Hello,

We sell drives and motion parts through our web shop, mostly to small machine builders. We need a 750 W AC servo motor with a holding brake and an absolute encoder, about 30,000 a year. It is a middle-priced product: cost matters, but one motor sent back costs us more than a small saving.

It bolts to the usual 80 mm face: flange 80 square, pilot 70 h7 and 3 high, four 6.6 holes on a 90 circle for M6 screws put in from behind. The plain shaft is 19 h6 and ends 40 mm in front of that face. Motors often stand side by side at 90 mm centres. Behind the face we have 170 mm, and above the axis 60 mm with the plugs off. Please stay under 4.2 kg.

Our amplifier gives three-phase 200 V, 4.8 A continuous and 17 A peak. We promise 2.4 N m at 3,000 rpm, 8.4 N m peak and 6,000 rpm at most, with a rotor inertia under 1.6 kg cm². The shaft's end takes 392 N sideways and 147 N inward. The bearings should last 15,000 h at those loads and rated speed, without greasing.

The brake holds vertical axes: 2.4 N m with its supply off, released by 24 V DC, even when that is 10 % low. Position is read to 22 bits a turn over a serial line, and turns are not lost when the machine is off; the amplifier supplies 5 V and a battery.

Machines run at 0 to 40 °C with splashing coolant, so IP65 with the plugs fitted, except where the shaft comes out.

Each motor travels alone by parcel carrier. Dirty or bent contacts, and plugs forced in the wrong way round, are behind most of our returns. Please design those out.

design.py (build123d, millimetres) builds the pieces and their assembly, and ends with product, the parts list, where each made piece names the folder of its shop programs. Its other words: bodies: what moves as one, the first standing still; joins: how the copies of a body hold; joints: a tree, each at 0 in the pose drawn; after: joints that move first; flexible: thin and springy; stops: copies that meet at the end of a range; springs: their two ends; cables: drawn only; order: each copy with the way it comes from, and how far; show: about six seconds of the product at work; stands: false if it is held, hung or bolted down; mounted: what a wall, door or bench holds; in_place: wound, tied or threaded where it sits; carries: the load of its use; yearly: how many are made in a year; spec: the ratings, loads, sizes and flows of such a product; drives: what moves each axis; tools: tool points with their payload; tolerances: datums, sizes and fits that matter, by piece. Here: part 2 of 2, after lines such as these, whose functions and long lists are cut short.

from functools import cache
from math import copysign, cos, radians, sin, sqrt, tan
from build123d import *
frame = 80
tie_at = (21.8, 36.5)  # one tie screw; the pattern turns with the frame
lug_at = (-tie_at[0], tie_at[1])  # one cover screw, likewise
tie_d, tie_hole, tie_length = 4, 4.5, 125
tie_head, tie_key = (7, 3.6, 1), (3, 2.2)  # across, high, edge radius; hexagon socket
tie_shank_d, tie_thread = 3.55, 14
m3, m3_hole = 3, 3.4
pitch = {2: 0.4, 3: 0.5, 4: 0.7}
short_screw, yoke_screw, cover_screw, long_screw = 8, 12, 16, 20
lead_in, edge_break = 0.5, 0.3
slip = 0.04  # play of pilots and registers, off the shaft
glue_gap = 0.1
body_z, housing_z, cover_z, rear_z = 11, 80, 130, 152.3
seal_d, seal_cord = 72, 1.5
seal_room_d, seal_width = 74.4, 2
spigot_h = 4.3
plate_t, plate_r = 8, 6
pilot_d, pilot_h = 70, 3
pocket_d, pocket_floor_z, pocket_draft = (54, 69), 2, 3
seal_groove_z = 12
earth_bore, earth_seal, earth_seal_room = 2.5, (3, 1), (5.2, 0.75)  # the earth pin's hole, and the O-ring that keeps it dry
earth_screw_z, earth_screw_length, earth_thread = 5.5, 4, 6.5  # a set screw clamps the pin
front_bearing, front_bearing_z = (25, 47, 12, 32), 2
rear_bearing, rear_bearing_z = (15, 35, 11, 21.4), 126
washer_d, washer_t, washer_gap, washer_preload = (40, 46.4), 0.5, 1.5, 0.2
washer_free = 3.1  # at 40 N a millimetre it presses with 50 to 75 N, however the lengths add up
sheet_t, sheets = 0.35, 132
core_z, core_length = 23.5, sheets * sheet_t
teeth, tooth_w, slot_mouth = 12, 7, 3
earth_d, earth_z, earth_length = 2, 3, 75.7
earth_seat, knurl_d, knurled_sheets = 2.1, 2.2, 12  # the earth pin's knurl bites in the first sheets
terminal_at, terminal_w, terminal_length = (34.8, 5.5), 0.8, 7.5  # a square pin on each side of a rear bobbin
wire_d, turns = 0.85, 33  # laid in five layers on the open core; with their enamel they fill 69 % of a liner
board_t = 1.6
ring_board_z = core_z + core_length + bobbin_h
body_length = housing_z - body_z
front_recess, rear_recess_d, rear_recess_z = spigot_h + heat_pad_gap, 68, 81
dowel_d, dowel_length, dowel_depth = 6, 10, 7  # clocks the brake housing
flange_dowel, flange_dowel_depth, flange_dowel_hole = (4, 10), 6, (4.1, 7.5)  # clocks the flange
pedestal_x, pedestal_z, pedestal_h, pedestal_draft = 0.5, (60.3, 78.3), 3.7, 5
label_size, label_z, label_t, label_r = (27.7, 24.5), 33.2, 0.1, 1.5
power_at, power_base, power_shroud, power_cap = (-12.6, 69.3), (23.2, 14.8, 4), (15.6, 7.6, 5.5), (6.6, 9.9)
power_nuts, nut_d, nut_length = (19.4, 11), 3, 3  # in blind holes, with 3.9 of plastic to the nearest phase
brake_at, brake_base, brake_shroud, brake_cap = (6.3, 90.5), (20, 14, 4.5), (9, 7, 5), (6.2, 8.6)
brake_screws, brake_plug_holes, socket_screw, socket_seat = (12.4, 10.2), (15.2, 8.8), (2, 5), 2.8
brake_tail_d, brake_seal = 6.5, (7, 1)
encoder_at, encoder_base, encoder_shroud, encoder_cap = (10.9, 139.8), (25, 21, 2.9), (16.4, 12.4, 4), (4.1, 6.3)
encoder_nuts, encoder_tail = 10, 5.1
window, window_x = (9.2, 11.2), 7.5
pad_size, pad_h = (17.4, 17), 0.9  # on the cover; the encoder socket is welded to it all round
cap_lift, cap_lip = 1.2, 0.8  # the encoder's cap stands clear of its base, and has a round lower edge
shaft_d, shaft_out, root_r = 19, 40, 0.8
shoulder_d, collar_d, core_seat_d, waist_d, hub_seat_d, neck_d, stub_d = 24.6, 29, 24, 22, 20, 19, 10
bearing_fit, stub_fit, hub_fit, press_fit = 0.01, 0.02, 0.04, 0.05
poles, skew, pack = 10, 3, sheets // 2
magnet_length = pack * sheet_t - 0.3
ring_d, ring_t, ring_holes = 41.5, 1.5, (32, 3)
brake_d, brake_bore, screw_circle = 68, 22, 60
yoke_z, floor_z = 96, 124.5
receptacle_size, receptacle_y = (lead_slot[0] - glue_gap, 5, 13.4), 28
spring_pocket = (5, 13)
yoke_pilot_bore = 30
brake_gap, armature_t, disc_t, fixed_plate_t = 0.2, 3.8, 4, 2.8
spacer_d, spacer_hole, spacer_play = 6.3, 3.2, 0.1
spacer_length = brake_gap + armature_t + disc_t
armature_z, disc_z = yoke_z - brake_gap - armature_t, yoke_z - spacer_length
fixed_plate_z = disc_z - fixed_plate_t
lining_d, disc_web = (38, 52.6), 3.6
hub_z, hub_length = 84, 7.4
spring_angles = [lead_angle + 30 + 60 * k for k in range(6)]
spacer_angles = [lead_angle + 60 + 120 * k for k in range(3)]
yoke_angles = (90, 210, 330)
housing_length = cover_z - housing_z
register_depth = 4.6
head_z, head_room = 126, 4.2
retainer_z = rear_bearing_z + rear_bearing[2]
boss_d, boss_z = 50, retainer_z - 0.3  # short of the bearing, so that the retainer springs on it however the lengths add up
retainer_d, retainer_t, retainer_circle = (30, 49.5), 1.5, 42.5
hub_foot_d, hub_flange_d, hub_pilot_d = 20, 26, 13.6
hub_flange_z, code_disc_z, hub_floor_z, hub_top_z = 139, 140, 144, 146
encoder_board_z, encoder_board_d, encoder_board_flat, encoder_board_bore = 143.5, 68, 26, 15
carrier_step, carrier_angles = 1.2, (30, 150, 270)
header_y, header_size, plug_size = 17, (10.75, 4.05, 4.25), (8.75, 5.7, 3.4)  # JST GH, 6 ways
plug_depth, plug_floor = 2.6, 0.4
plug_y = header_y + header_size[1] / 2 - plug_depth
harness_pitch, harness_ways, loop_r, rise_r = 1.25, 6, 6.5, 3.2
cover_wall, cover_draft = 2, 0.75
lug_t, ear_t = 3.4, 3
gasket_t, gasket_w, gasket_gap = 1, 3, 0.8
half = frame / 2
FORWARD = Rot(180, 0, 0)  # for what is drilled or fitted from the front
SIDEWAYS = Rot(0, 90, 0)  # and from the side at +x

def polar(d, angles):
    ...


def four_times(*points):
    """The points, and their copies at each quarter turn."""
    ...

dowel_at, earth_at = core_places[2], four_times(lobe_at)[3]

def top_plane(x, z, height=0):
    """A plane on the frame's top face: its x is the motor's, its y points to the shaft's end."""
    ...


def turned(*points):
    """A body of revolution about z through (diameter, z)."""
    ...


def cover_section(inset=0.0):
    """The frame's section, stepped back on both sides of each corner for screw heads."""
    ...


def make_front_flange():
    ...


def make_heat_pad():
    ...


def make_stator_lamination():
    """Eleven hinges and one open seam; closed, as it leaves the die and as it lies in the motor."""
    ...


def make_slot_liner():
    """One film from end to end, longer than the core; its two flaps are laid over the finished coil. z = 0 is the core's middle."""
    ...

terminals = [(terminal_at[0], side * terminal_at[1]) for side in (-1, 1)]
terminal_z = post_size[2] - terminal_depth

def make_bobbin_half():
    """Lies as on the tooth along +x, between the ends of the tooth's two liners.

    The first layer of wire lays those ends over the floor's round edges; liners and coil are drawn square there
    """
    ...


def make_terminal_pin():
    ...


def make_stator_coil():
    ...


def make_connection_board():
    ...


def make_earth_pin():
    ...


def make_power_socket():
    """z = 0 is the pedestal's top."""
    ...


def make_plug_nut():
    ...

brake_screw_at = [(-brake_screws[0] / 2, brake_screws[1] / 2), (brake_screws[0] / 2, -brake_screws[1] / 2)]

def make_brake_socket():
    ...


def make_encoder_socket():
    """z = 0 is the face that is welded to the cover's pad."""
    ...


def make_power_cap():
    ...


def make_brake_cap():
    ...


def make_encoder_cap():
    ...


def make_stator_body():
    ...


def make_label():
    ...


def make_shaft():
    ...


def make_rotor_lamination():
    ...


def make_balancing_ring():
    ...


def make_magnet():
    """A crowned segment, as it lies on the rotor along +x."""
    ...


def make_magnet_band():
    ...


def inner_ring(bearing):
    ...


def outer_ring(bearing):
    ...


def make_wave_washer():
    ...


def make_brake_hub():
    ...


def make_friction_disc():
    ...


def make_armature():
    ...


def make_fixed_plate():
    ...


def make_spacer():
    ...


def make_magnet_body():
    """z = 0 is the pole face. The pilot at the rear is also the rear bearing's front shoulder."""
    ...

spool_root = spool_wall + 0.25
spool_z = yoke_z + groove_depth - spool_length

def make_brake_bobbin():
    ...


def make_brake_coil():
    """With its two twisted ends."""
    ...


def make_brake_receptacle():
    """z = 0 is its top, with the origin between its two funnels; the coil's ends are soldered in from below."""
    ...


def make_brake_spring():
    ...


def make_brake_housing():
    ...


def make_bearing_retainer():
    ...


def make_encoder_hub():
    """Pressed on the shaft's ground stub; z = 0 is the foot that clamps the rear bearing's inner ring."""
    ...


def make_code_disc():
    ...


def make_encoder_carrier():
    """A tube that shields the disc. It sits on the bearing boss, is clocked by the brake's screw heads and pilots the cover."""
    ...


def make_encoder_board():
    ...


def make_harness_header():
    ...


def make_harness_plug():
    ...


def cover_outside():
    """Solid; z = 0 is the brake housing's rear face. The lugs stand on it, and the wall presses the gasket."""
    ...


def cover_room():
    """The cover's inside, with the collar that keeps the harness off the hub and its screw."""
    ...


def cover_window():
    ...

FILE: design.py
def make_encoder_cover():
    with BuildPart() as part:
        add(cover_outside())
        add(cover_room(), mode=Mode.SUBTRACT)
        add(cover_window(), mode=Mode.SUBTRACT)
    return part.part


def make_cover_gasket():
    with BuildPart() as part:
        with BuildSketch():
            add(cover_section(0.1))
            add(cover_section(0.2 + gasket_w), mode=Mode.SUBTRACT)
        extrude(amount=gasket_t)
    return part.part


# ---------------------------------------------------------------- screws, pins and O-rings


def make_tie_screw():
    """Longer than stock screws: headed, with its thread rolled up from the shank."""
    head_d, head_h, head_r = tie_head
    with BuildPart() as part:
        add(turned((0, -tie_length), (tie_d - 1, -tie_length), (tie_d, 0.5 - tie_length), (tie_d, tie_thread - tie_length), (tie_shank_d, tie_thread - tie_length),
                   (tie_shank_d, -0.2), (tie_shank_d + 0.4, 0), (head_d, 0), (head_d, head_h), (0, head_h)))
        fillet(part.edges().group_by(Axis.Z)[-1], head_r)
        with BuildSketch(Plane.XY.offset(head_h)):
            RegularPolygon(tie_key[0] / 2, 6, major_radius=False)
        extrude(amount=-tie_key[1], mode=Mode.SUBTRACT)
    return part.part


def cap_screw(d, length):
    """ISO 4762"""
    head_d, key = {3: (5.5, 2.5)}[d]
    with BuildPart() as part:
        add(turned((0, -length), (0.77 * d, -length), (d, 0.12 * d - length), (d, 0), (head_d, 0), (head_d, 0.9 * d), (0.9 * head_d, d), (0, d)))
        with BuildSketch(Plane.XY.offset(d)):
            RegularPolygon(key / 2, 6, major_radius=False)
        extrude(amount=-0.55 * d, mode=Mode.SUBTRACT)
    return part.part


def pan_screw(d, length):
    """ISO 7045"""
    head_d, head_h = {2: (4, 1.6), 3: (5.6, 2.4)}[d]
    with BuildPart() as part:
        add(turned((0, -length), (0.77 * d, -length), (d, 0.12 * d - length), (d, 0), (head_d, 0), (head_d, head_h), (0, head_h)))
        fillet(part.edges().group_by(Axis.Z)[-1], 0.55 * head_h)
        with BuildSketch(Plane.XY.offset(head_h)):
            Rectangle(0.55 * head_d, 0.12 * head_d)
            Rectangle(0.12 * head_d, 0.55 * head_d)
        extrude(amount=-0.55 * head_h, mode=Mode.SUBTRACT)
    return part.part


def set_screw(d, length):
    """ISO 4026"""
    with BuildPart() as part:
        add(turned((0, -length), (0.77 * d, -length), (d, 0.12 * d - length), (d, 0), (0, 0)))
        with BuildSketch():
            RegularPolygon(d / 4, 6, major_radius=False)
        extrude(amount=-0.52 * d, mode=Mode.SUBTRACT)
    return part.part


def dowel(d, length):
    """ISO 2338"""
    return turned((0, 0), (0.8 * d, 0), (d, 0.1 * d), (d, length - 0.1 * d), (0.8 * d, length), (0, length))


def o_ring(bore, cord):
    with BuildPart() as part:
        Torus((bore + cord) / 2, cord / 2)
    return part.part


# ---------------------------------------------------------------- assembly

motor = Location(Plane.YZ.shift_origin((0, 0, half)))  # the motor lies on its underside, the shaft toward -x


def at(station, x=0.0, y=0.0, turn=0.0):
    return motor * Pos(x, y, station) * Rot(0, 0, turn)


def on_top(place, height=0.0):
    return motor * Location(top_plane(*place, height))


tooth_angles = [360 / teeth * k for k in range(teeth)]
magnet_angles = [skew * row / 2 + 360 / poles * k for row in (-1, 1) for k in range(poles)]
magnet_z = (core_z + glue_gap, core_z + core_length - glue_gap - magnet_length)
sheet_places = [at(core_z + k * sheet_t, turn=-skew / 2) if k < pack else at(core_z + (k + 1) * sheet_t, turn=skew / 2) * FORWARD for k in range(sheets)]
nut_places = [*[on_top(power_at, pedestal_h) * place for place in GridLocations(*power_nuts, 2, 2)],
              *[on_top(encoder_at, pad_h + encoder_base[2] + nut_length) * place for place in GridLocations(encoder_nuts, 0, 2, 1)]]
header_top_z = encoder_board_z + board_t

if __name__ == "__main__":
    stator_lamination, rotor_lamination = make_stator_lamination(), make_rotor_lamination()
    bobbin_half, stator_coil, magnet, balancing_ring = make_bobbin_half(), make_stator_coil(), make_magnet(), make_balancing_ring()
    slot_liner, terminal_pin, spring, spacer, plug_nut = make_slot_liner(), make_terminal_pin(), make_brake_spring(), make_spacer(), make_plug_nut()
    tie_screw, long_pan, body_seal = make_tie_screw(), pan_screw(m3, cover_screw), o_ring(seal_d, seal_cord)
    short_pan, long_cap, yoke_cap, small_pan = pan_screw(m3, short_screw), cap_screw(m3, long_screw), cap_screw(m3, yoke_screw), pan_screw(*socket_screw)
    assembly = Compound(children=[
        at(0) * make_front_flange(),  # Front flange-1
        at(body_z) * make_stator_body(),  # Stator body-1
        at(housing_z) * make_brake_housing(),  # Brake housing-1
        at(cover_z) * make_encoder_cover(),  # Encoder cover-1
        *[at(z) * body_seal for z in (seal_groove_z + seal_width / 2, housing_z + seal_width / 2)],  # Body seal
        *[at(head_z, *p) * tie_screw for p in four_times(tie_at)],  # Tie screw
        at(label_z, -half) * Rot(0, -90, 0) * make_label(),  # Label-1
        *[at(core_z + k * sheet_t) * stator_lamination for k in range(sheets)],  # Stator lamination
        *[at(core_z + core_length / 2, turn=a) * way * slot_liner for a in tooth_angles for way in (FORWARD, Rot())],  # Slot liner
        *[at(z, turn=a) * way * bobbin_half for z, way in ((core_z, FORWARD), (core_z + core_length, Rot())) for a in tooth_angles],  # Bobbin half
        *[at(core_z + core_length + terminal_z, turn=a) * Pos(p) * terminal_pin for a in tooth_angles for p in terminals],  # Terminal pin
        *[at(core_z + core_length / 2, turn=a) * stator_coil for a in tooth_angles],  # Stator coil
        at(ring_board_z) * make_connection_board(),  # Connection board-1
        at(earth_z, *earth_at) * make_earth_pin(),  # Earth pin-1
        at(body_z - earth_seal_room[1] / 2, *earth_at) * o_ring(*earth_seal),  # Earth seal-1
        at(earth_screw_z, earth_at[0] + knurl_d / 2 + earth_screw_length, earth_at[1]) * SIDEWAYS * set_screw(m3, earth_screw_length),  # Earth screw, thread lock-1
        at(body_z + spigot_h) * make_heat_pad(),  # Heat pad-1
        at(body_z + flange_dowel_depth - flange_dowel[1], *dowel_at) * dowel(*flange_dowel),  # Flange dowel-1
        at(housing_z - dowel_depth, *dowel_at) * dowel(dowel_d, dowel_length),  # Housing dowel-1
        on_top(power_at, pedestal_h) * make_power_socket(),  # Power socket-1
        *[place * plug_nut for place in nut_places],  # Plug nut
        on_top(power_at, pedestal_h) * make_power_cap(),  # Power cap-1
        at(0) * make_shaft(),  # Shaft-1
        *[at(z) * balancing_ring for z in (core_z - ring_t, core_z + core_length)],  # Balancing ring
        *[place * rotor_lamination for place in sheet_places],  # Rotor lamination
        *[at(magnet_z[k // poles], turn=a) * magnet for k, a in enumerate(magnet_angles)],  # Rotor magnet
        at(core_z) * make_magnet_band(),  # Magnet band-1
        at(front_bearing_z) * inner_ring(front_bearing),  # Front bearing inner ring-1
        at(front_bearing_z) * outer_ring(front_bearing),  # Front bearing outer ring-1
        at(front_bearing_z - washer_gap) * make_wave_washer(),  # Wave washer-1
        at(rear_bearing_z) * inner_ring(rear_bearing),  # Rear bearing inner ring-1
        at(rear_bearing_z) * outer_ring(rear_bearing),  # Rear bearing outer ring-1
        at(retainer_z) * make_bearing_retainer(),  # Bearing retainer-1
        *[at(retainer_z + retainer_t, *p) * short_pan for p in polar(retainer_circle, yoke_angles)],  # Retainer screw, thread lock
        at(hub_z) * make_brake_hub(),  # Brake hub-1
        at(disc_z) * make_friction_disc(),  # Friction disc-1
        at(armature_z) * make_armature(),  # Brake armature-1
        at(fixed_plate_z) * make_fixed_plate(),  # Fixed brake plate-1
        at(yoke_z) * make_magnet_body(),  # Brake magnet body-1
        at(spool_z) * make_brake_bobbin(),  # Brake bobbin-1
        at(spool_z + spool_root) * make_brake_coil(),  # Brake coil-1
        on_top(brake_at, receptacle_y + receptacle_size[1] - half) * make_brake_receptacle(),  # Brake receptacle-1
        *[at(yoke_z - brake_gap, *p) * spring for p in polar(screw_circle, spring_angles)],  # Brake spring
        *[at(disc_z, *p) * spacer for p in polar(screw_circle, spacer_angles)],  # Brake spacer
        *[at(fixed_plate_z, *p) * FORWARD * long_cap for p in polar(screw_circle, spacer_angles)],  # Plate screw, thread lock
        *[at(cover_z, *p) * yoke_cap for p in polar(screw_circle, yoke_angles)],  # Brake screw, thread lock
        on_top(brake_at) * make_brake_socket(),  # Brake socket-1
        on_top(brake_at, 0.4) * o_ring(*brake_seal),  # Brake socket seal-1
        *[on_top(brake_at, socket_seat) * Pos(p) * small_pan for p in brake_screw_at],  # Socket screw
        on_top(brake_at, brake_base[2]) * make_brake_cap(),  # Brake cap-1
        at(retainer_z) * make_encoder_hub(),  # Encoder hub-1
        at(code_disc_z) * make_code_disc(),  # Code disc-1
        at(hub_top_z) * short_pan,  # Hub screw, thread lock-1
        at(cover_z) * make_encoder_carrier(),  # Encoder carrier-1
        at(encoder_board_z) * make_encoder_board(),  # Encoder board-1
        *[at(header_top_z, *p) * long_cap for p in polar(screw_circle, carrier_angles)],  # Board screw, thread lock
        at(header_top_z, window_x, header_y) * make_harness_header(),  # Harness header-1
        at(header_top_z + plug_floor, window_x, plug_y) * make_harness_plug(),  # Harness plug-1
        at(cover_z) * make_cover_gasket(),  # Cover gasket-1
        *[at(cover_z + lug_t, *p) * long_pan for p in four_times(lug_at)],  # Cover screw, thread lock
        on_top(encoder_at, pad_h) * make_encoder_socket(),  # Encoder socket-1
        on_top(encoder_at, pad_h + encoder_base[2] + cap_lift) * make_encoder_cap(),  # Encoder cap-1
    ])


def point(x, y, station):
    """From the motor's own coordinates to the product's."""
    return [round(v, 3) for v in (station, x, y + half)]


def copies(name, count, first=1):
    return [f"{name}-{k}" for k in range(first, first + count)]


def made(folder, material, finish, **words):
    return {"folder": folder, "material": material, "finish": finish, **words}


def thread(male, place, z0, z1):
    return {"male": male, "d": tie_d, "pitch": pitch[tie_d], "from": [*place, z0], "to": [*place, z1]}


def put(names, way, travel):
    return {"put": [names] if isinstance(names, str) else names, "from": way, "travel": travel}


def thickness(r, size, band):
    """Between two flat faces, held to plus or minus band."""
    return {"general": "ISO 2768-mK", "datums": [[r, 0, 0]], "features": [{"at": [r, 0, size], "place": band}]}


def harness_wire(way):
    """From the socket's tail, over the board's flat and round a loop to the plug: 93 long, so that the cover can be held aside to plug it."""
    aside = ((harness_ways - 1) / 2 - way) * harness_pitch
    tail_y, entry_y, turn_y = half + pad_h - encoder_tail, plug_y + plug_size[1], 15
    low, high = header_top_z + plug_floor + plug_size[2] / 2, rear_z - cover_wall - 0.8
    over_y = tail_y - 2 * rise_r - loop_r
    loop = [  # the ribbon's middle, and its heading in degrees
        (window_x, over_y + loop_r, high, 270), (window_x - loop_r, over_y, high, 180), (window_x - 3 * loop_r, over_y, high - 0.3, 180),
        (window_x - 4 * loop_r, over_y - loop_r, high - 1, 270), (window_x - 4 * loop_r, turn_y, low + 1.2, 270), (window_x - 3 * loop_r, turn_y - loop_r, low + 0.9, 0),
        (window_x - 2 * loop_r, turn_y, low + 0.6, 90), (window_x - 2 * loop_r, entry_y, low, 90), (window_x - loop_r, entry_y + loop_r, low, 0), (window_x, entry_y, low, 270)]
    through = [["frame", point(window_x + aside, tail_y, high - 2 * rise_r), DOWN], ["frame", point(window_x + aside, tail_y - rise_r, high - rise_r), REAR]]
    for x, y, z, heading in loop:
        dx, dy = round(cos(radians(heading))), round(sin(radians(heading)))
        through.append(["frame", point(x - aside * dy, y + aside * dx, z), [0, dx, dy]])
    return through


REAR, FRONT, UP, DOWN = [1, 0, 0], [-1, 0, 0], [0, 0, 1], [0, 0, -1]
stator_sheets, rotor_sheets = copies("Stator lamination", sheets), copies("Rotor lamination", sheets)
bobbins, coils, magnets = copies("Bobbin half", 2 * teeth), copies("Stator coil", teeth), copies("Rotor magnet", 2 * poles)
liners, terminal_pins, nuts = copies("Slot liner", 2 * teeth), copies("Terminal pin", 2 * teeth), copies("Plug nut", len(nut_places))
packs = {"front pack": rotor_sheets[:pack], "rear pack": rotor_sheets[pack:]}
springs, spacers = copies("Brake spring", len(spring_angles)), copies("Brake spacer", len(spacer_angles))
CORE_STEEL = "electrical steel M270-35A"
FRONT_BEARING, REAR_BEARING = "BEARING 6005", "BEARING 6202"
BEARING_VERSION = "2RZ C3, greased for life"  # both bearings: non-contact seals, and the wider clearance, most of which their seats and the warm shaft take up

product = {
    "name": "AC servo motor 750 W with holding brake",
    "yearly": 30000,
    "pieces": {
        "Front flange": made("front_flange", "aluminium A380", "aluminium", threads=[thread(False, p, 0, body_z) for p in four_times(tie_at)]),
        "Stator body": made("stator_body", "bakelite", "#4a4b4e plastic"),
        "Brake housing": made("brake_housing", "aluminium A380", "#232427 paint"),
        "Encoder cover": made("encoder_cover", "PBT-GF30 V0", "#2c2c30 plastic"),
        "Tie screw": made("tie_screw", "bolt steel 23MnB4", "zinc steel", threads=[thread(True, (0, 0), -tie_length, tie_thread - tie_length)]),
        "Label": made("label", "PET", "white plastic"),
        "Stator lamination": made("stator_lamination", CORE_STEEL, "steel"),
        "Slot liner": made("slot_liner", "PET", "white plastic"),
        "Heat pad": made("heat_pad", "silicone", "#8d9096 rubber"),  # a soft, tacky gap filler of 3 W/mK
        "Bobbin half": made("bobbin_half", "PPS-GF40", "#d9cfb4 plastic"),
        "Connection board": made("connection_board", "FR4", "green"),
        "Earth pin": made("earth_pin", "cold-heading steel C10C", "steel"),
        "Shaft": made("shaft", "steel C45", "steel"),
        "Rotor lamination": made("rotor_lamination", CORE_STEEL, "steel"),
        "Balancing ring": made("balancing_ring", "aluminium 5052-H32", "aluminium"),
        "Bearing retainer": made("bearing_retainer", "spring steel", "blackened steel"),
        "Brake hub": made("brake_hub", "sintered steel", "steel"),
        "Friction disc": made("friction_disc", "bakelite", "#5a4632 plastic"),  # a phenolic-bonded lining with a friction of 0.3, and never under 0.25
        "Brake armature": made("brake_armature", "mild steel S235", "zinc steel"),
        "Fixed brake plate": made("fixed_brake_plate", "steel DC01", "zinc steel"),
        "Brake magnet body": made("brake_magnet_body", "mild steel S235", "zinc steel"),
        "Brake bobbin": made("brake_bobbin", "PBT-GF30", "#d9cfb4 plastic"),
        "Brake spring": made("brake_spring", "spring steel", "steel"),
        "Brake spacer": made("brake_spacer", "sintered steel", "steel"),
        "Encoder hub": made("encoder_hub", "aluminium 6061-T6", "aluminium"),
        "Encoder carrier": made("encoder_carrier", "PPS-GF40", "black plastic"),
        "Encoder board": made("encoder_board", "FR4", "green"),
        "Cover gasket": made("cover_gasket", "rubber NBR", "black rubber"),  # self-adhesive on the housing's side
        "Power cap": made("power_cap", "TPE", "#111113 plastic"),
        "Brake cap": made("brake_cap", "TPE", "#111113 plastic"),
        "Encoder cap": made("encoder_cap", "TPE", "#111113 plastic"),
        "Stator coil": {"bought": f"enamelled copper wire {wire_d}, {turns} turns wound in place", "material": "copper", "finish": "copper", "grams": 21},
        "Terminal pin": {"bought": f"square solder pin {terminal_w} x {terminal_length}, tinned brass", "material": "brass C260", "finish": "nickel", "grams": 0.04},
        "Brake coil": {"bought": "enamelled copper wire 0.28, 1500 turns wound in place: 24 V 10 W, releases the 2.4 N m brake", "material": "copper", "finish": "copper", "grams": 115},
        "Rotor magnet": {"bought": "NdFeB segment magnet N45SH, nickel plated", "material": "NdFeB", "finish": "nickel", "grams": 5.8},
        "Magnet band": {"bought": "aramid cord, wetted with epoxy and wound in place", "material": "aramid cord", "finish": "#c9a53a plastic", "grams": 1.8},
        "Code disc": {"bought": "reflective glass code disc 32 x 14 x 1 for a 22 bit absolute encoder", "material": "glass", "finish": "chrome", "grams": 1.6},
        "Front bearing inner ring": {"bought": FRONT_BEARING, "version": BEARING_VERSION},
        "Front bearing outer ring": {"bought": FRONT_BEARING, "version": BEARING_VERSION},
        "Rear bearing inner ring": {"bought": REAR_BEARING, "version": BEARING_VERSION},
        "Rear bearing outer ring": {"bought": REAR_BEARING, "version": BEARING_VERSION},
        "Wave washer": {"bought": f"wave spring washer {washer_d[1]} x {washer_d[0]} x {washer_t}, {washer_free} high, for a 47 bearing", "material": "spring steel", "finish": "blackened steel", "grams": 1.7, "flexible": True},
        "Power socket": {"bought": "keyed motor power socket, 4 contacts, 250 V 6 A, 18 A peak, IP65", "material": "PBT-GF30 V0", "finish": "#3a3d42 plastic", "grams": 4},
        "Brake socket": {"bought": "keyed brake socket, 2 contacts, 24 V 1 A, IP65", "material": "PBT-GF30 V0", "finish": "#232427 plastic", "grams": 2.5},
        "Brake receptacle": {"bought": "side-entry receptacle, 2 contacts at 2.0, 24 V 1 A", "material": "PPS-GF40", "finish": "black plastic", "grams": 0.5},
        "Encoder socket": {"bought": "keyed encoder socket, 9 contacts, 5 V 1 A, IP65", "material": "PBT-GF30 V0", "finish": "#2c2c30 plastic", "grams": 4},
        "Harness header": {"bought": "connector header JST SM06B-GHS-TB, 6 ways", "material": "PA6", "finish": "#e8e2d0 plastic", "grams": 0.3},
        "Harness plug": {"bought": "keyed plug JST GHR-06V-S, 6 ways", "material": "PA6", "finish": "#e8e2d0 plastic", "grams": 0.2},
        "Plug nut": {"bought": f"INSERT M2x{nut_length}", "finish": "nickel"},
        "Housing dowel": {"bought": f"ISO2338 {dowel_d}x{dowel_length}"},
        "Flange dowel": {"bought": f"ISO2338 {flange_dowel[0]}x{flange_dowel[1]}"},
        "Earth screw, thread lock": {"bought": f"ISO4026 M3x{earth_screw_length}", "finish": "zinc steel"},
        "Earth seal": {"bought": f"ORING {earth_seal[0]}x{earth_seal[1]}", "material": "rubber NBR"},
        "Body seal": {"bought": f"ORING {seal_d}x{seal_cord}", "material": "rubber NBR"},
        "Brake socket seal": {"bought": "ORING 7x1", "material": "rubber NBR"},
        "Plate screw, thread lock": {"bought": f"ISO4762 M3x{long_screw}"},
        "Board screw, thread lock": {"bought": f"ISO4762 M3x{long_screw}"},
        "Brake screw, thread lock": {"bought": f"ISO4762 M3x{yoke_screw}"},
        "Retainer screw, thread lock": {"bought": f"ISO7045 M3x{short_screw}"},
        "Hub screw, thread lock": {"bought": f"ISO7045 M3x{short_screw}"},
        "Cover screw, thread lock": {"bought": f"ISO7045 M3x{cover_screw}", "finish": "zinc steel"},
        "Socket screw": {"bought": f"ISO7045 M{socket_screw[0]}x{socket_screw[1]}", "finish": "zinc steel"},
    },
    "bodies": {
        "frame": ["Front flange-1"],
        # the friction disc turns with the hub, and floats along its spline by half the brake's gap
        "rotor": ["Shaft-1", *rotor_sheets, *magnets, "Magnet band-1", *copies("Balancing ring", 2), "Front bearing inner ring-1", "Rear bearing inner ring-1",
                  "Brake hub-1", "Friction disc-1", "Encoder hub-1", "Code disc-1", "Hub screw, thread lock-1"],
        "armature": ["Brake armature-1"],
    },
    "joins": [
        *[[a, b, "weld"] for a, b in zip(stator_sheets, stator_sheets[1:])],  # a laser seam along the back of each tooth, and one that closes the yoke
        *[["Earth pin-1", name, "press"] for name in stator_sheets[:knurled_sheets - 1]],
        *[[coil, bobbins[k + side], "linked"] for k, coil in enumerate(coils) for side in (0, teeth)],
        *[[name, bobbins[teeth + k // 2], "press"] for k, name in enumerate(terminal_pins)],
        *[[name, coils[k // 2], "solder"] for k, name in enumerate(terminal_pins)],
        *[[name, "Connection board-1", "solder"] for name in (*terminal_pins, "Earth pin-1", "Power socket-1")],
        *[["Stator body-1", name, "overmould"] for name in (*stator_sheets, *liners, *bobbins, *terminal_pins, *coils, "Connection board-1", "Earth pin-1", "Power socket-1")],
        *[[name, "Power socket-1" if k < 4 else "Encoder socket-1", "press"] for k, name in enumerate(nuts)],  # heat-set
        *[[name, "Stator body-1", "glue"] for name in ("Housing dowel-1", "Flange dowel-1")],
        ["Label-1", "Stator body-1", "glue"],
        *[[name, "Shaft-1", "press"] for name in (*rotor_sheets, *copies("Balancing ring", 2), "Brake hub-1", "Encoder hub-1", "Front bearing inner ring-1", "Rear bearing inner ring-1")],
        *[[a, b, "glue"] for names in packs.values() for a, b in zip(names, names[1:])],  # their bonding varnish is baked in a stacking jig
        # each magnet is bonded along all the sheets under it
        *[[name, rotor_sheets[sheets // 4 + k // poles * sheets // 2], "magnet"] for k, name in enumerate(magnets)],
        *[[name, f"Balancing ring-{k // poles + 1}", "glue"] for k, name in enumerate(magnets)],
        *[["Magnet band-1", name, "glue"] for name in magnets],
        ["Code disc-1", "Encoder hub-1", "glue"],
        ["Brake coil-1", "Brake bobbin-1", "linked"],
        ["Brake coil-1", "Brake receptacle-1", "solder"],
        *[[name, "Brake magnet body-1", "glue"] for name in ("Brake bobbin-1", "Brake receptacle-1")],  # potted
        ["Brake socket-1", "Brake receptacle-1", "press"],  # its pins in the receptacle's contacts
        ["Harness header-1", "Encoder board-1", "solder"],
        ["Harness plug-1", "Harness header-1", "press"],  # held by its own latch
        ["Encoder socket-1", "Encoder cover-1", "weld"],  # ultrasonic, tight all round the window
        ["Cover gasket-1", "Brake housing-1", "glue"],
        *[[f"{kind} cap-1", f"{kind} socket-1", "press"] for kind in ("Power", "Brake", "Encoder")],
    ],
    "joints": [
        {"name": "shaft", "type": "hinge", "on": "frame", "moves": "rotor", "at": point(0, 0, 0), "axis": FRONT, "after": {"brake": brake_gap}},
        {"name": "brake", "type": "slide", "on": "frame", "moves": "armature", "at": point(0, 0, armature_z), "axis": REAR, "range": [0, brake_gap]},
    ],
    "stops": [
        {"joint": "brake", "at": 0, "between": ["Brake armature-1", "Friction disc-1"]},
        {"joint": "brake", "at": brake_gap, "between": ["Brake armature-1", "Brake magnet body-1"]},
    ],
    # The springs set the shaft's brake with 300 N. Its coil releases it: at 105 C and 10 % under 24 V it pulls with 500 N, and with 355 N when the gap has worn to 0.3.
    "springs": [{"copy": name, "from": ["armature", point(x, y, yoke_z - brake_gap)], "to": ["frame", point(x, y, yoke_z + spring_pocket[1])]}
                for name, (x, y) in zip(springs, polar(screw_circle, spring_angles))],
    "drives": [
        # 132 turns a phase give 2.55 N m at 4.8 A and, as the teeth saturate, 8.5 N m at 17 A, both with the magnets at 105 C.
        # 1.0 ohm between leads; 36 V at 1000 rpm, so the amplifier weakens the field above 5500 rpm.
        {"joint": "shaft", "by": [stator_sheets[sheets // 2], magnets[0]], "rated": 2.4, "peak": 8.4, "speed": 36000, "brake": True},
    ],
    "tools": [{"on": "Shaft-1", "at": point(0, 0, -shaft_out), "payload_kg": 40}],
    # Supply, all from the separate cabinet, which holds the breaker, the amplifier with its overload trip and safe torque off, and the stop button:
    #   3 x 200 V from the amplifier, 4.8 A rated, 17 A peak: power socket, its pins, connection board, terminal pins, twelve coils in star
    #   earth: power socket, connection board, earth pin, core, set screw, flange, tie screws, brake housing
    #   24 V, 0.42 A from a supply of its own, through the brake relay and the stop button: brake socket, its two pins, receptacle, brake coil
    #   5 V, 0.15 A and a 3.6 V battery, both at the amplifier: encoder socket, harness (5 V, ground, battery, serial pair, shield), encoder board
    "cables": [
        *[{"d": 0.8, "finish": f"{colour} plastic", "through": harness_wire(way)} for way, colour in enumerate(("red", "black", "orange", "blue", "white", "green"))],
    ],
    "order": [
        {"group": "power inlet", "steps": [{"put": ["Power socket-1"]}, put("Connection board-1", REAR, 10)]},
        {"group": "stator", "steps": [
            {"put": stator_sheets[:1]},
            *[put(name, REAR, 5) for name in stator_sheets[1:]],
            put("Earth pin-1", FRONT, 60),
            *[put(liners[side::2], REAR, 55) for side in (0, 1)],
            put(bobbins[:teeth], FRONT, 10),
            put(bobbins[teeth:], REAR, 10),
            put(terminal_pins, REAR, 10),
            {"put": coils, "in_place": "wound"},  # with the yoke opened at its hinges, so that the nozzle has room all round each tooth
            put("@power inlet", REAR, 25),
            put("Stator body-1", FRONT, 80),
            put(nuts[:4], UP, 10),
            put("Housing dowel-1", REAR, 10),
            put("Flange dowel-1", FRONT, 10),
        ]},
        *[{"group": group, "steps": [{"put": names[:1]}, *[put(name, REAR, 5) for name in names[1:]]]} for group, names in packs.items()],

        {"group": "rotor", "steps": [
            {"put": ["Shaft-1"]},
            *[put(name, REAR, 125) for name in ("Balancing ring-1", "@front pack", "@rear pack")],
            *[put(name, [0, *polar(2, [a])[0]], 10) for name, a in zip(magnets, magnet_angles)],
            put("Balancing ring-2", REAR, 85),
            {"put": ["Magnet band-1"], "in_place": "wound"},
            put("Brake hub-1", REAR, 60),
            put(["Front bearing inner ring-1", "Front bearing outer ring-1"], FRONT, 60),
        ]},
        {"group": "brake coil", "steps": [{"put": ["Brake bobbin-1"]}, {"put": ["Brake coil-1"], "in_place": "wound"}, put("Brake receptacle-1", UP, 5)]},
        {"group": "brake", "steps": [
            {"put": ["Brake magnet body-1"]},
            put("@brake coil", FRONT, 25),
            put(springs, FRONT, 20),
            put(spacers, FRONT, 10),
            put("Brake armature-1", FRONT, 15),
            put("Friction disc-1", FRONT, 10),  # centred by a mandrel in the bore until the springs hold it
            put("Fixed brake plate-1", FRONT, 10),
            put(copies("Plate screw, thread lock", 3), FRONT, 25),
        ]},
        {"group": "rear end", "steps": [
            {"put": ["Brake housing-1"]},
            put("@brake", FRONT, 50),
            put(copies("Brake screw, thread lock", 3), REAR, 15),
            put("Brake socket seal-1", UP, 10),
            put("Brake socket-1", UP, 15),
            put(copies("Socket screw", 2), UP, 10),
        ]},
        {"group": "board", "steps": [{"put": ["Encoder board-1"]}, put("Harness header-1", REAR, 10)]},
        {"group": "cover", "steps": [{"put": ["Encoder cover-1"]}, put("Encoder socket-1", UP, 10), put(nuts[4:], UP, 10)]},
        {"group": "front end", "steps": [
            {"put": ["Front flange-1"]},
            put("Body seal-1", REAR, 10),
            put(["Earth seal-1", "Heat pad-1"], REAR, 10),
            put("Wave washer-1", REAR, 20),
        ]},
        # The motor is built upright round its rotor. Once the flange is on, the shaft's end stands on the jig's anvil and the flange on a sprung plate,
        # so that the rear bearing and the encoder hub are pressed on through the shaft alone, and no ball bears that force.
        {"put": ["@rotor"]},
        put("@front end", FRONT, 60),
        put("@stator", REAR, 140),  # on the jig's rails, which keep the magnets off the bore
        put("Body seal-2", REAR, 65),
        put("@rear end", REAR, 65),  # the shaft is turned until its hub slips into the centred disc
        put(copies("Tie screw", 4), REAR, 130),  # crosswise, to 2 kN each
        put("Earth screw, thread lock-1", [0, 1, 0], 10),
        put(["Rear bearing inner ring-1", "Rear bearing outer ring-1"], REAR, 20),  # the ram bears on the inner ring, and the outer one slides in its seat
        put("Bearing retainer-1", REAR, 10),
        put(copies("Retainer screw, thread lock", 3), REAR, 10),
        put("Encoder hub-1", REAR, 10),
        put("Hub screw, thread lock-1", REAR, 10),
        put("Code disc-1", REAR, 10),  # its track is centred to 0.003 on the turning shaft before the glue is cured; the error that is left goes into the EEPROM
        put("Cover gasket-1", REAR, 25),
        put("Encoder carrier-1", REAR, 20),
        put("@board", REAR, 10),
        put(copies("Board screw, thread lock", 3), REAR, 25),
        put("Harness plug-1", UP, 10),  # it hangs on the cover's socket, and the cover is held aside meanwhile
        put("@cover", REAR, 25),
        put(copies("Cover screw, thread lock", 4), REAR, 25),
        put(["Power cap-1", "Brake cap-1", "Encoder cap-1"], UP, 10),
        put("Label-1", [0, -1, 0], 10),
    ],
    "show": [
        {"move": {"brake": brake_gap}, "seconds": 0.4},
        {"move": {"shaft": 1080}, "seconds": 2.4},
        {"move": {"shaft": 990}, "seconds": 0.6},
        {"move": {"shaft": 900}, "seconds": 0.6},
        {"move": {"shaft": 0}, "seconds": 1.8},
        {"move": {"brake": 0}, "seconds": 0.4},
    ],
    "tolerances": {
        "Shaft": {"general": "ISO 2768-mK", "datums": [[(front_bearing[0] + collar_d) / 4, 0, front_bearing_z + front_bearing[2]], [(front_bearing[0] + bearing_fit) / 2, 0, plate_t]], "features": [
            {"at": [shaft_d / 2, 0, -shaft_out / 2], "size": "h6", "position": 0.02, "ra": 0.8},
            *[{"at": [(size[0] + bearing_fit) / 2, 0, z + size[2] / 2], "size": "js6", "position": 0.02, "ra": 0.4} for size, z in ((front_bearing, front_bearing_z), (rear_bearing, rear_bearing_z))],
            {"at": [(stub_d + stub_fit) / 2, 0, code_disc_z], "size": "js6", "position": 0.02, "ra": 0.4}]},
        "Front flange": {"general": "ISO 2768-mK", "datums": [[half - 2, 0, 0], [pilot_d / 2, 0, -pilot_h / 2]], "features": [
            {"at": [pilot_d / 2, 0, -pilot_h / 2], "size": "h7", "ra": 1.6}, {"at": [front_bearing[1] / 2, 0, plate_t], "size": "H7", "position": 0.04, "ra": 0.8},
            {"at": [(seal_room_d - slip) / 2, 0, (body_z + seal_groove_z) / 2], "size": "js7", "position": 0.04, "ra": 1.6},
            {"at": [seal_d / 2, 0, seal_groove_z + seal_width / 2], "size": "h9", "ra": 1.6},
            {"at": [half - 1, 0, body_z], "place": 0.03}, {"at": [pocket_d[1] / 2 + 1, 0, body_z + spigot_h], "place": 0.03}]},
        "Stator body": {"general": "ISO 2768-mK", "datums": [[half - 1, 0, 0], [seal_room_d / 2, 0, front_recess / 2]], "features": [
            {"at": [seal_room_d / 2, 0, front_recess / 2], "size": "H7", "ra": 1.6},
            {"at": [(seal_d - slip) / 2, 0, body_length + spigot_h / 2], "size": "js7", "position": 0.04, "ra": 1.6},
            {"at": [screw_circle / 2, 0, front_recess], "place": 0.03}, {"at": [half - 1, 0, body_length], "place": 0.05}]},
        "Brake housing": {"general": "ISO 2768-mK", "datums": [[half - 1, 0, 0], [seal_d / 2, 0, register_depth - 1]], "features": [
            {"at": [seal_d / 2, 0, register_depth - 1], "size": "H7", "ra": 1.6}, {"at": [rear_bearing[1] / 2, 0, housing_length], "size": "H7", "position": 0.03, "ra": 0.8},
            {"at": [seal_room_d / 2, 0, seal_width / 2], "size": "H9", "ra": 1.6},
            *[{"at": [retainer_circle / 2, 0, z - housing_z], "place": 0.03} for z in (floor_z, boss_z)]]},
        "Brake magnet body": {"general": "ISO 2768-mK", "datums": [[screw_circle / 2, 0, floor_z - yoke_z]], "features": [
            {"at": [yoke_pilot_bore / 2 + 1, 0, rear_bearing_z - yoke_z], "place": 0.02},
            {"at": [(rear_bearing[1] - slip) / 2, 0, floor_z - yoke_z + lead_in], "size": "js7", "ra": 1.6}]},
        # these three set the brake's gap, to 0.045 either way
        "Brake spacer": thickness((spacer_hole + spacer_d) / 4, spacer_length, 0.01),
        "Brake armature": thickness(lining_d[0] / 2, armature_t, 0.015),
        "Friction disc": thickness(sum(lining_d) / 4, disc_t, 0.02),
        "Encoder hub": {"general": "ISO 2768-mK", "datums": [[hub_foot_d / 2 - 1, 0, 0], [stub_d / 2, 0, code_disc_z - retainer_z]], "features": [
            {"at": [stub_d / 2, 0, code_disc_z - retainer_z], "size": "H6", "ra": 0.8}, {"at": [hub_flange_d / 2 - 1, 0, code_disc_z - retainer_z], "place": 0.02}]},
    },
    "carries": [{"on": ["Shaft-1"], "newtons": 392}],
    "stands": False,
    "mounted": ["Front flange-1"],
    "spec": {  # IP65 holds with the plugs fitted, and not at the shaft's gap
        "size": [rear_z + shaft_out, frame, None], "grams": 3800, "volts": 200, "watts": 750, "ip": 65, "rpm": 6000,
        "mates": [["Front flange-1", "PCD 90"]],
        "loads": [{"on": "Shaft-1", "newtons": 392, "way": DOWN, "at": point(0, 0, -shaft_out)}, {"on": "Shaft-1", "newtons": 147, "way": REAR, "at": point(0, 0, -shaft_out)},
                  {"joint": "shaft", "newton_metres": 8.4}],
    },
}
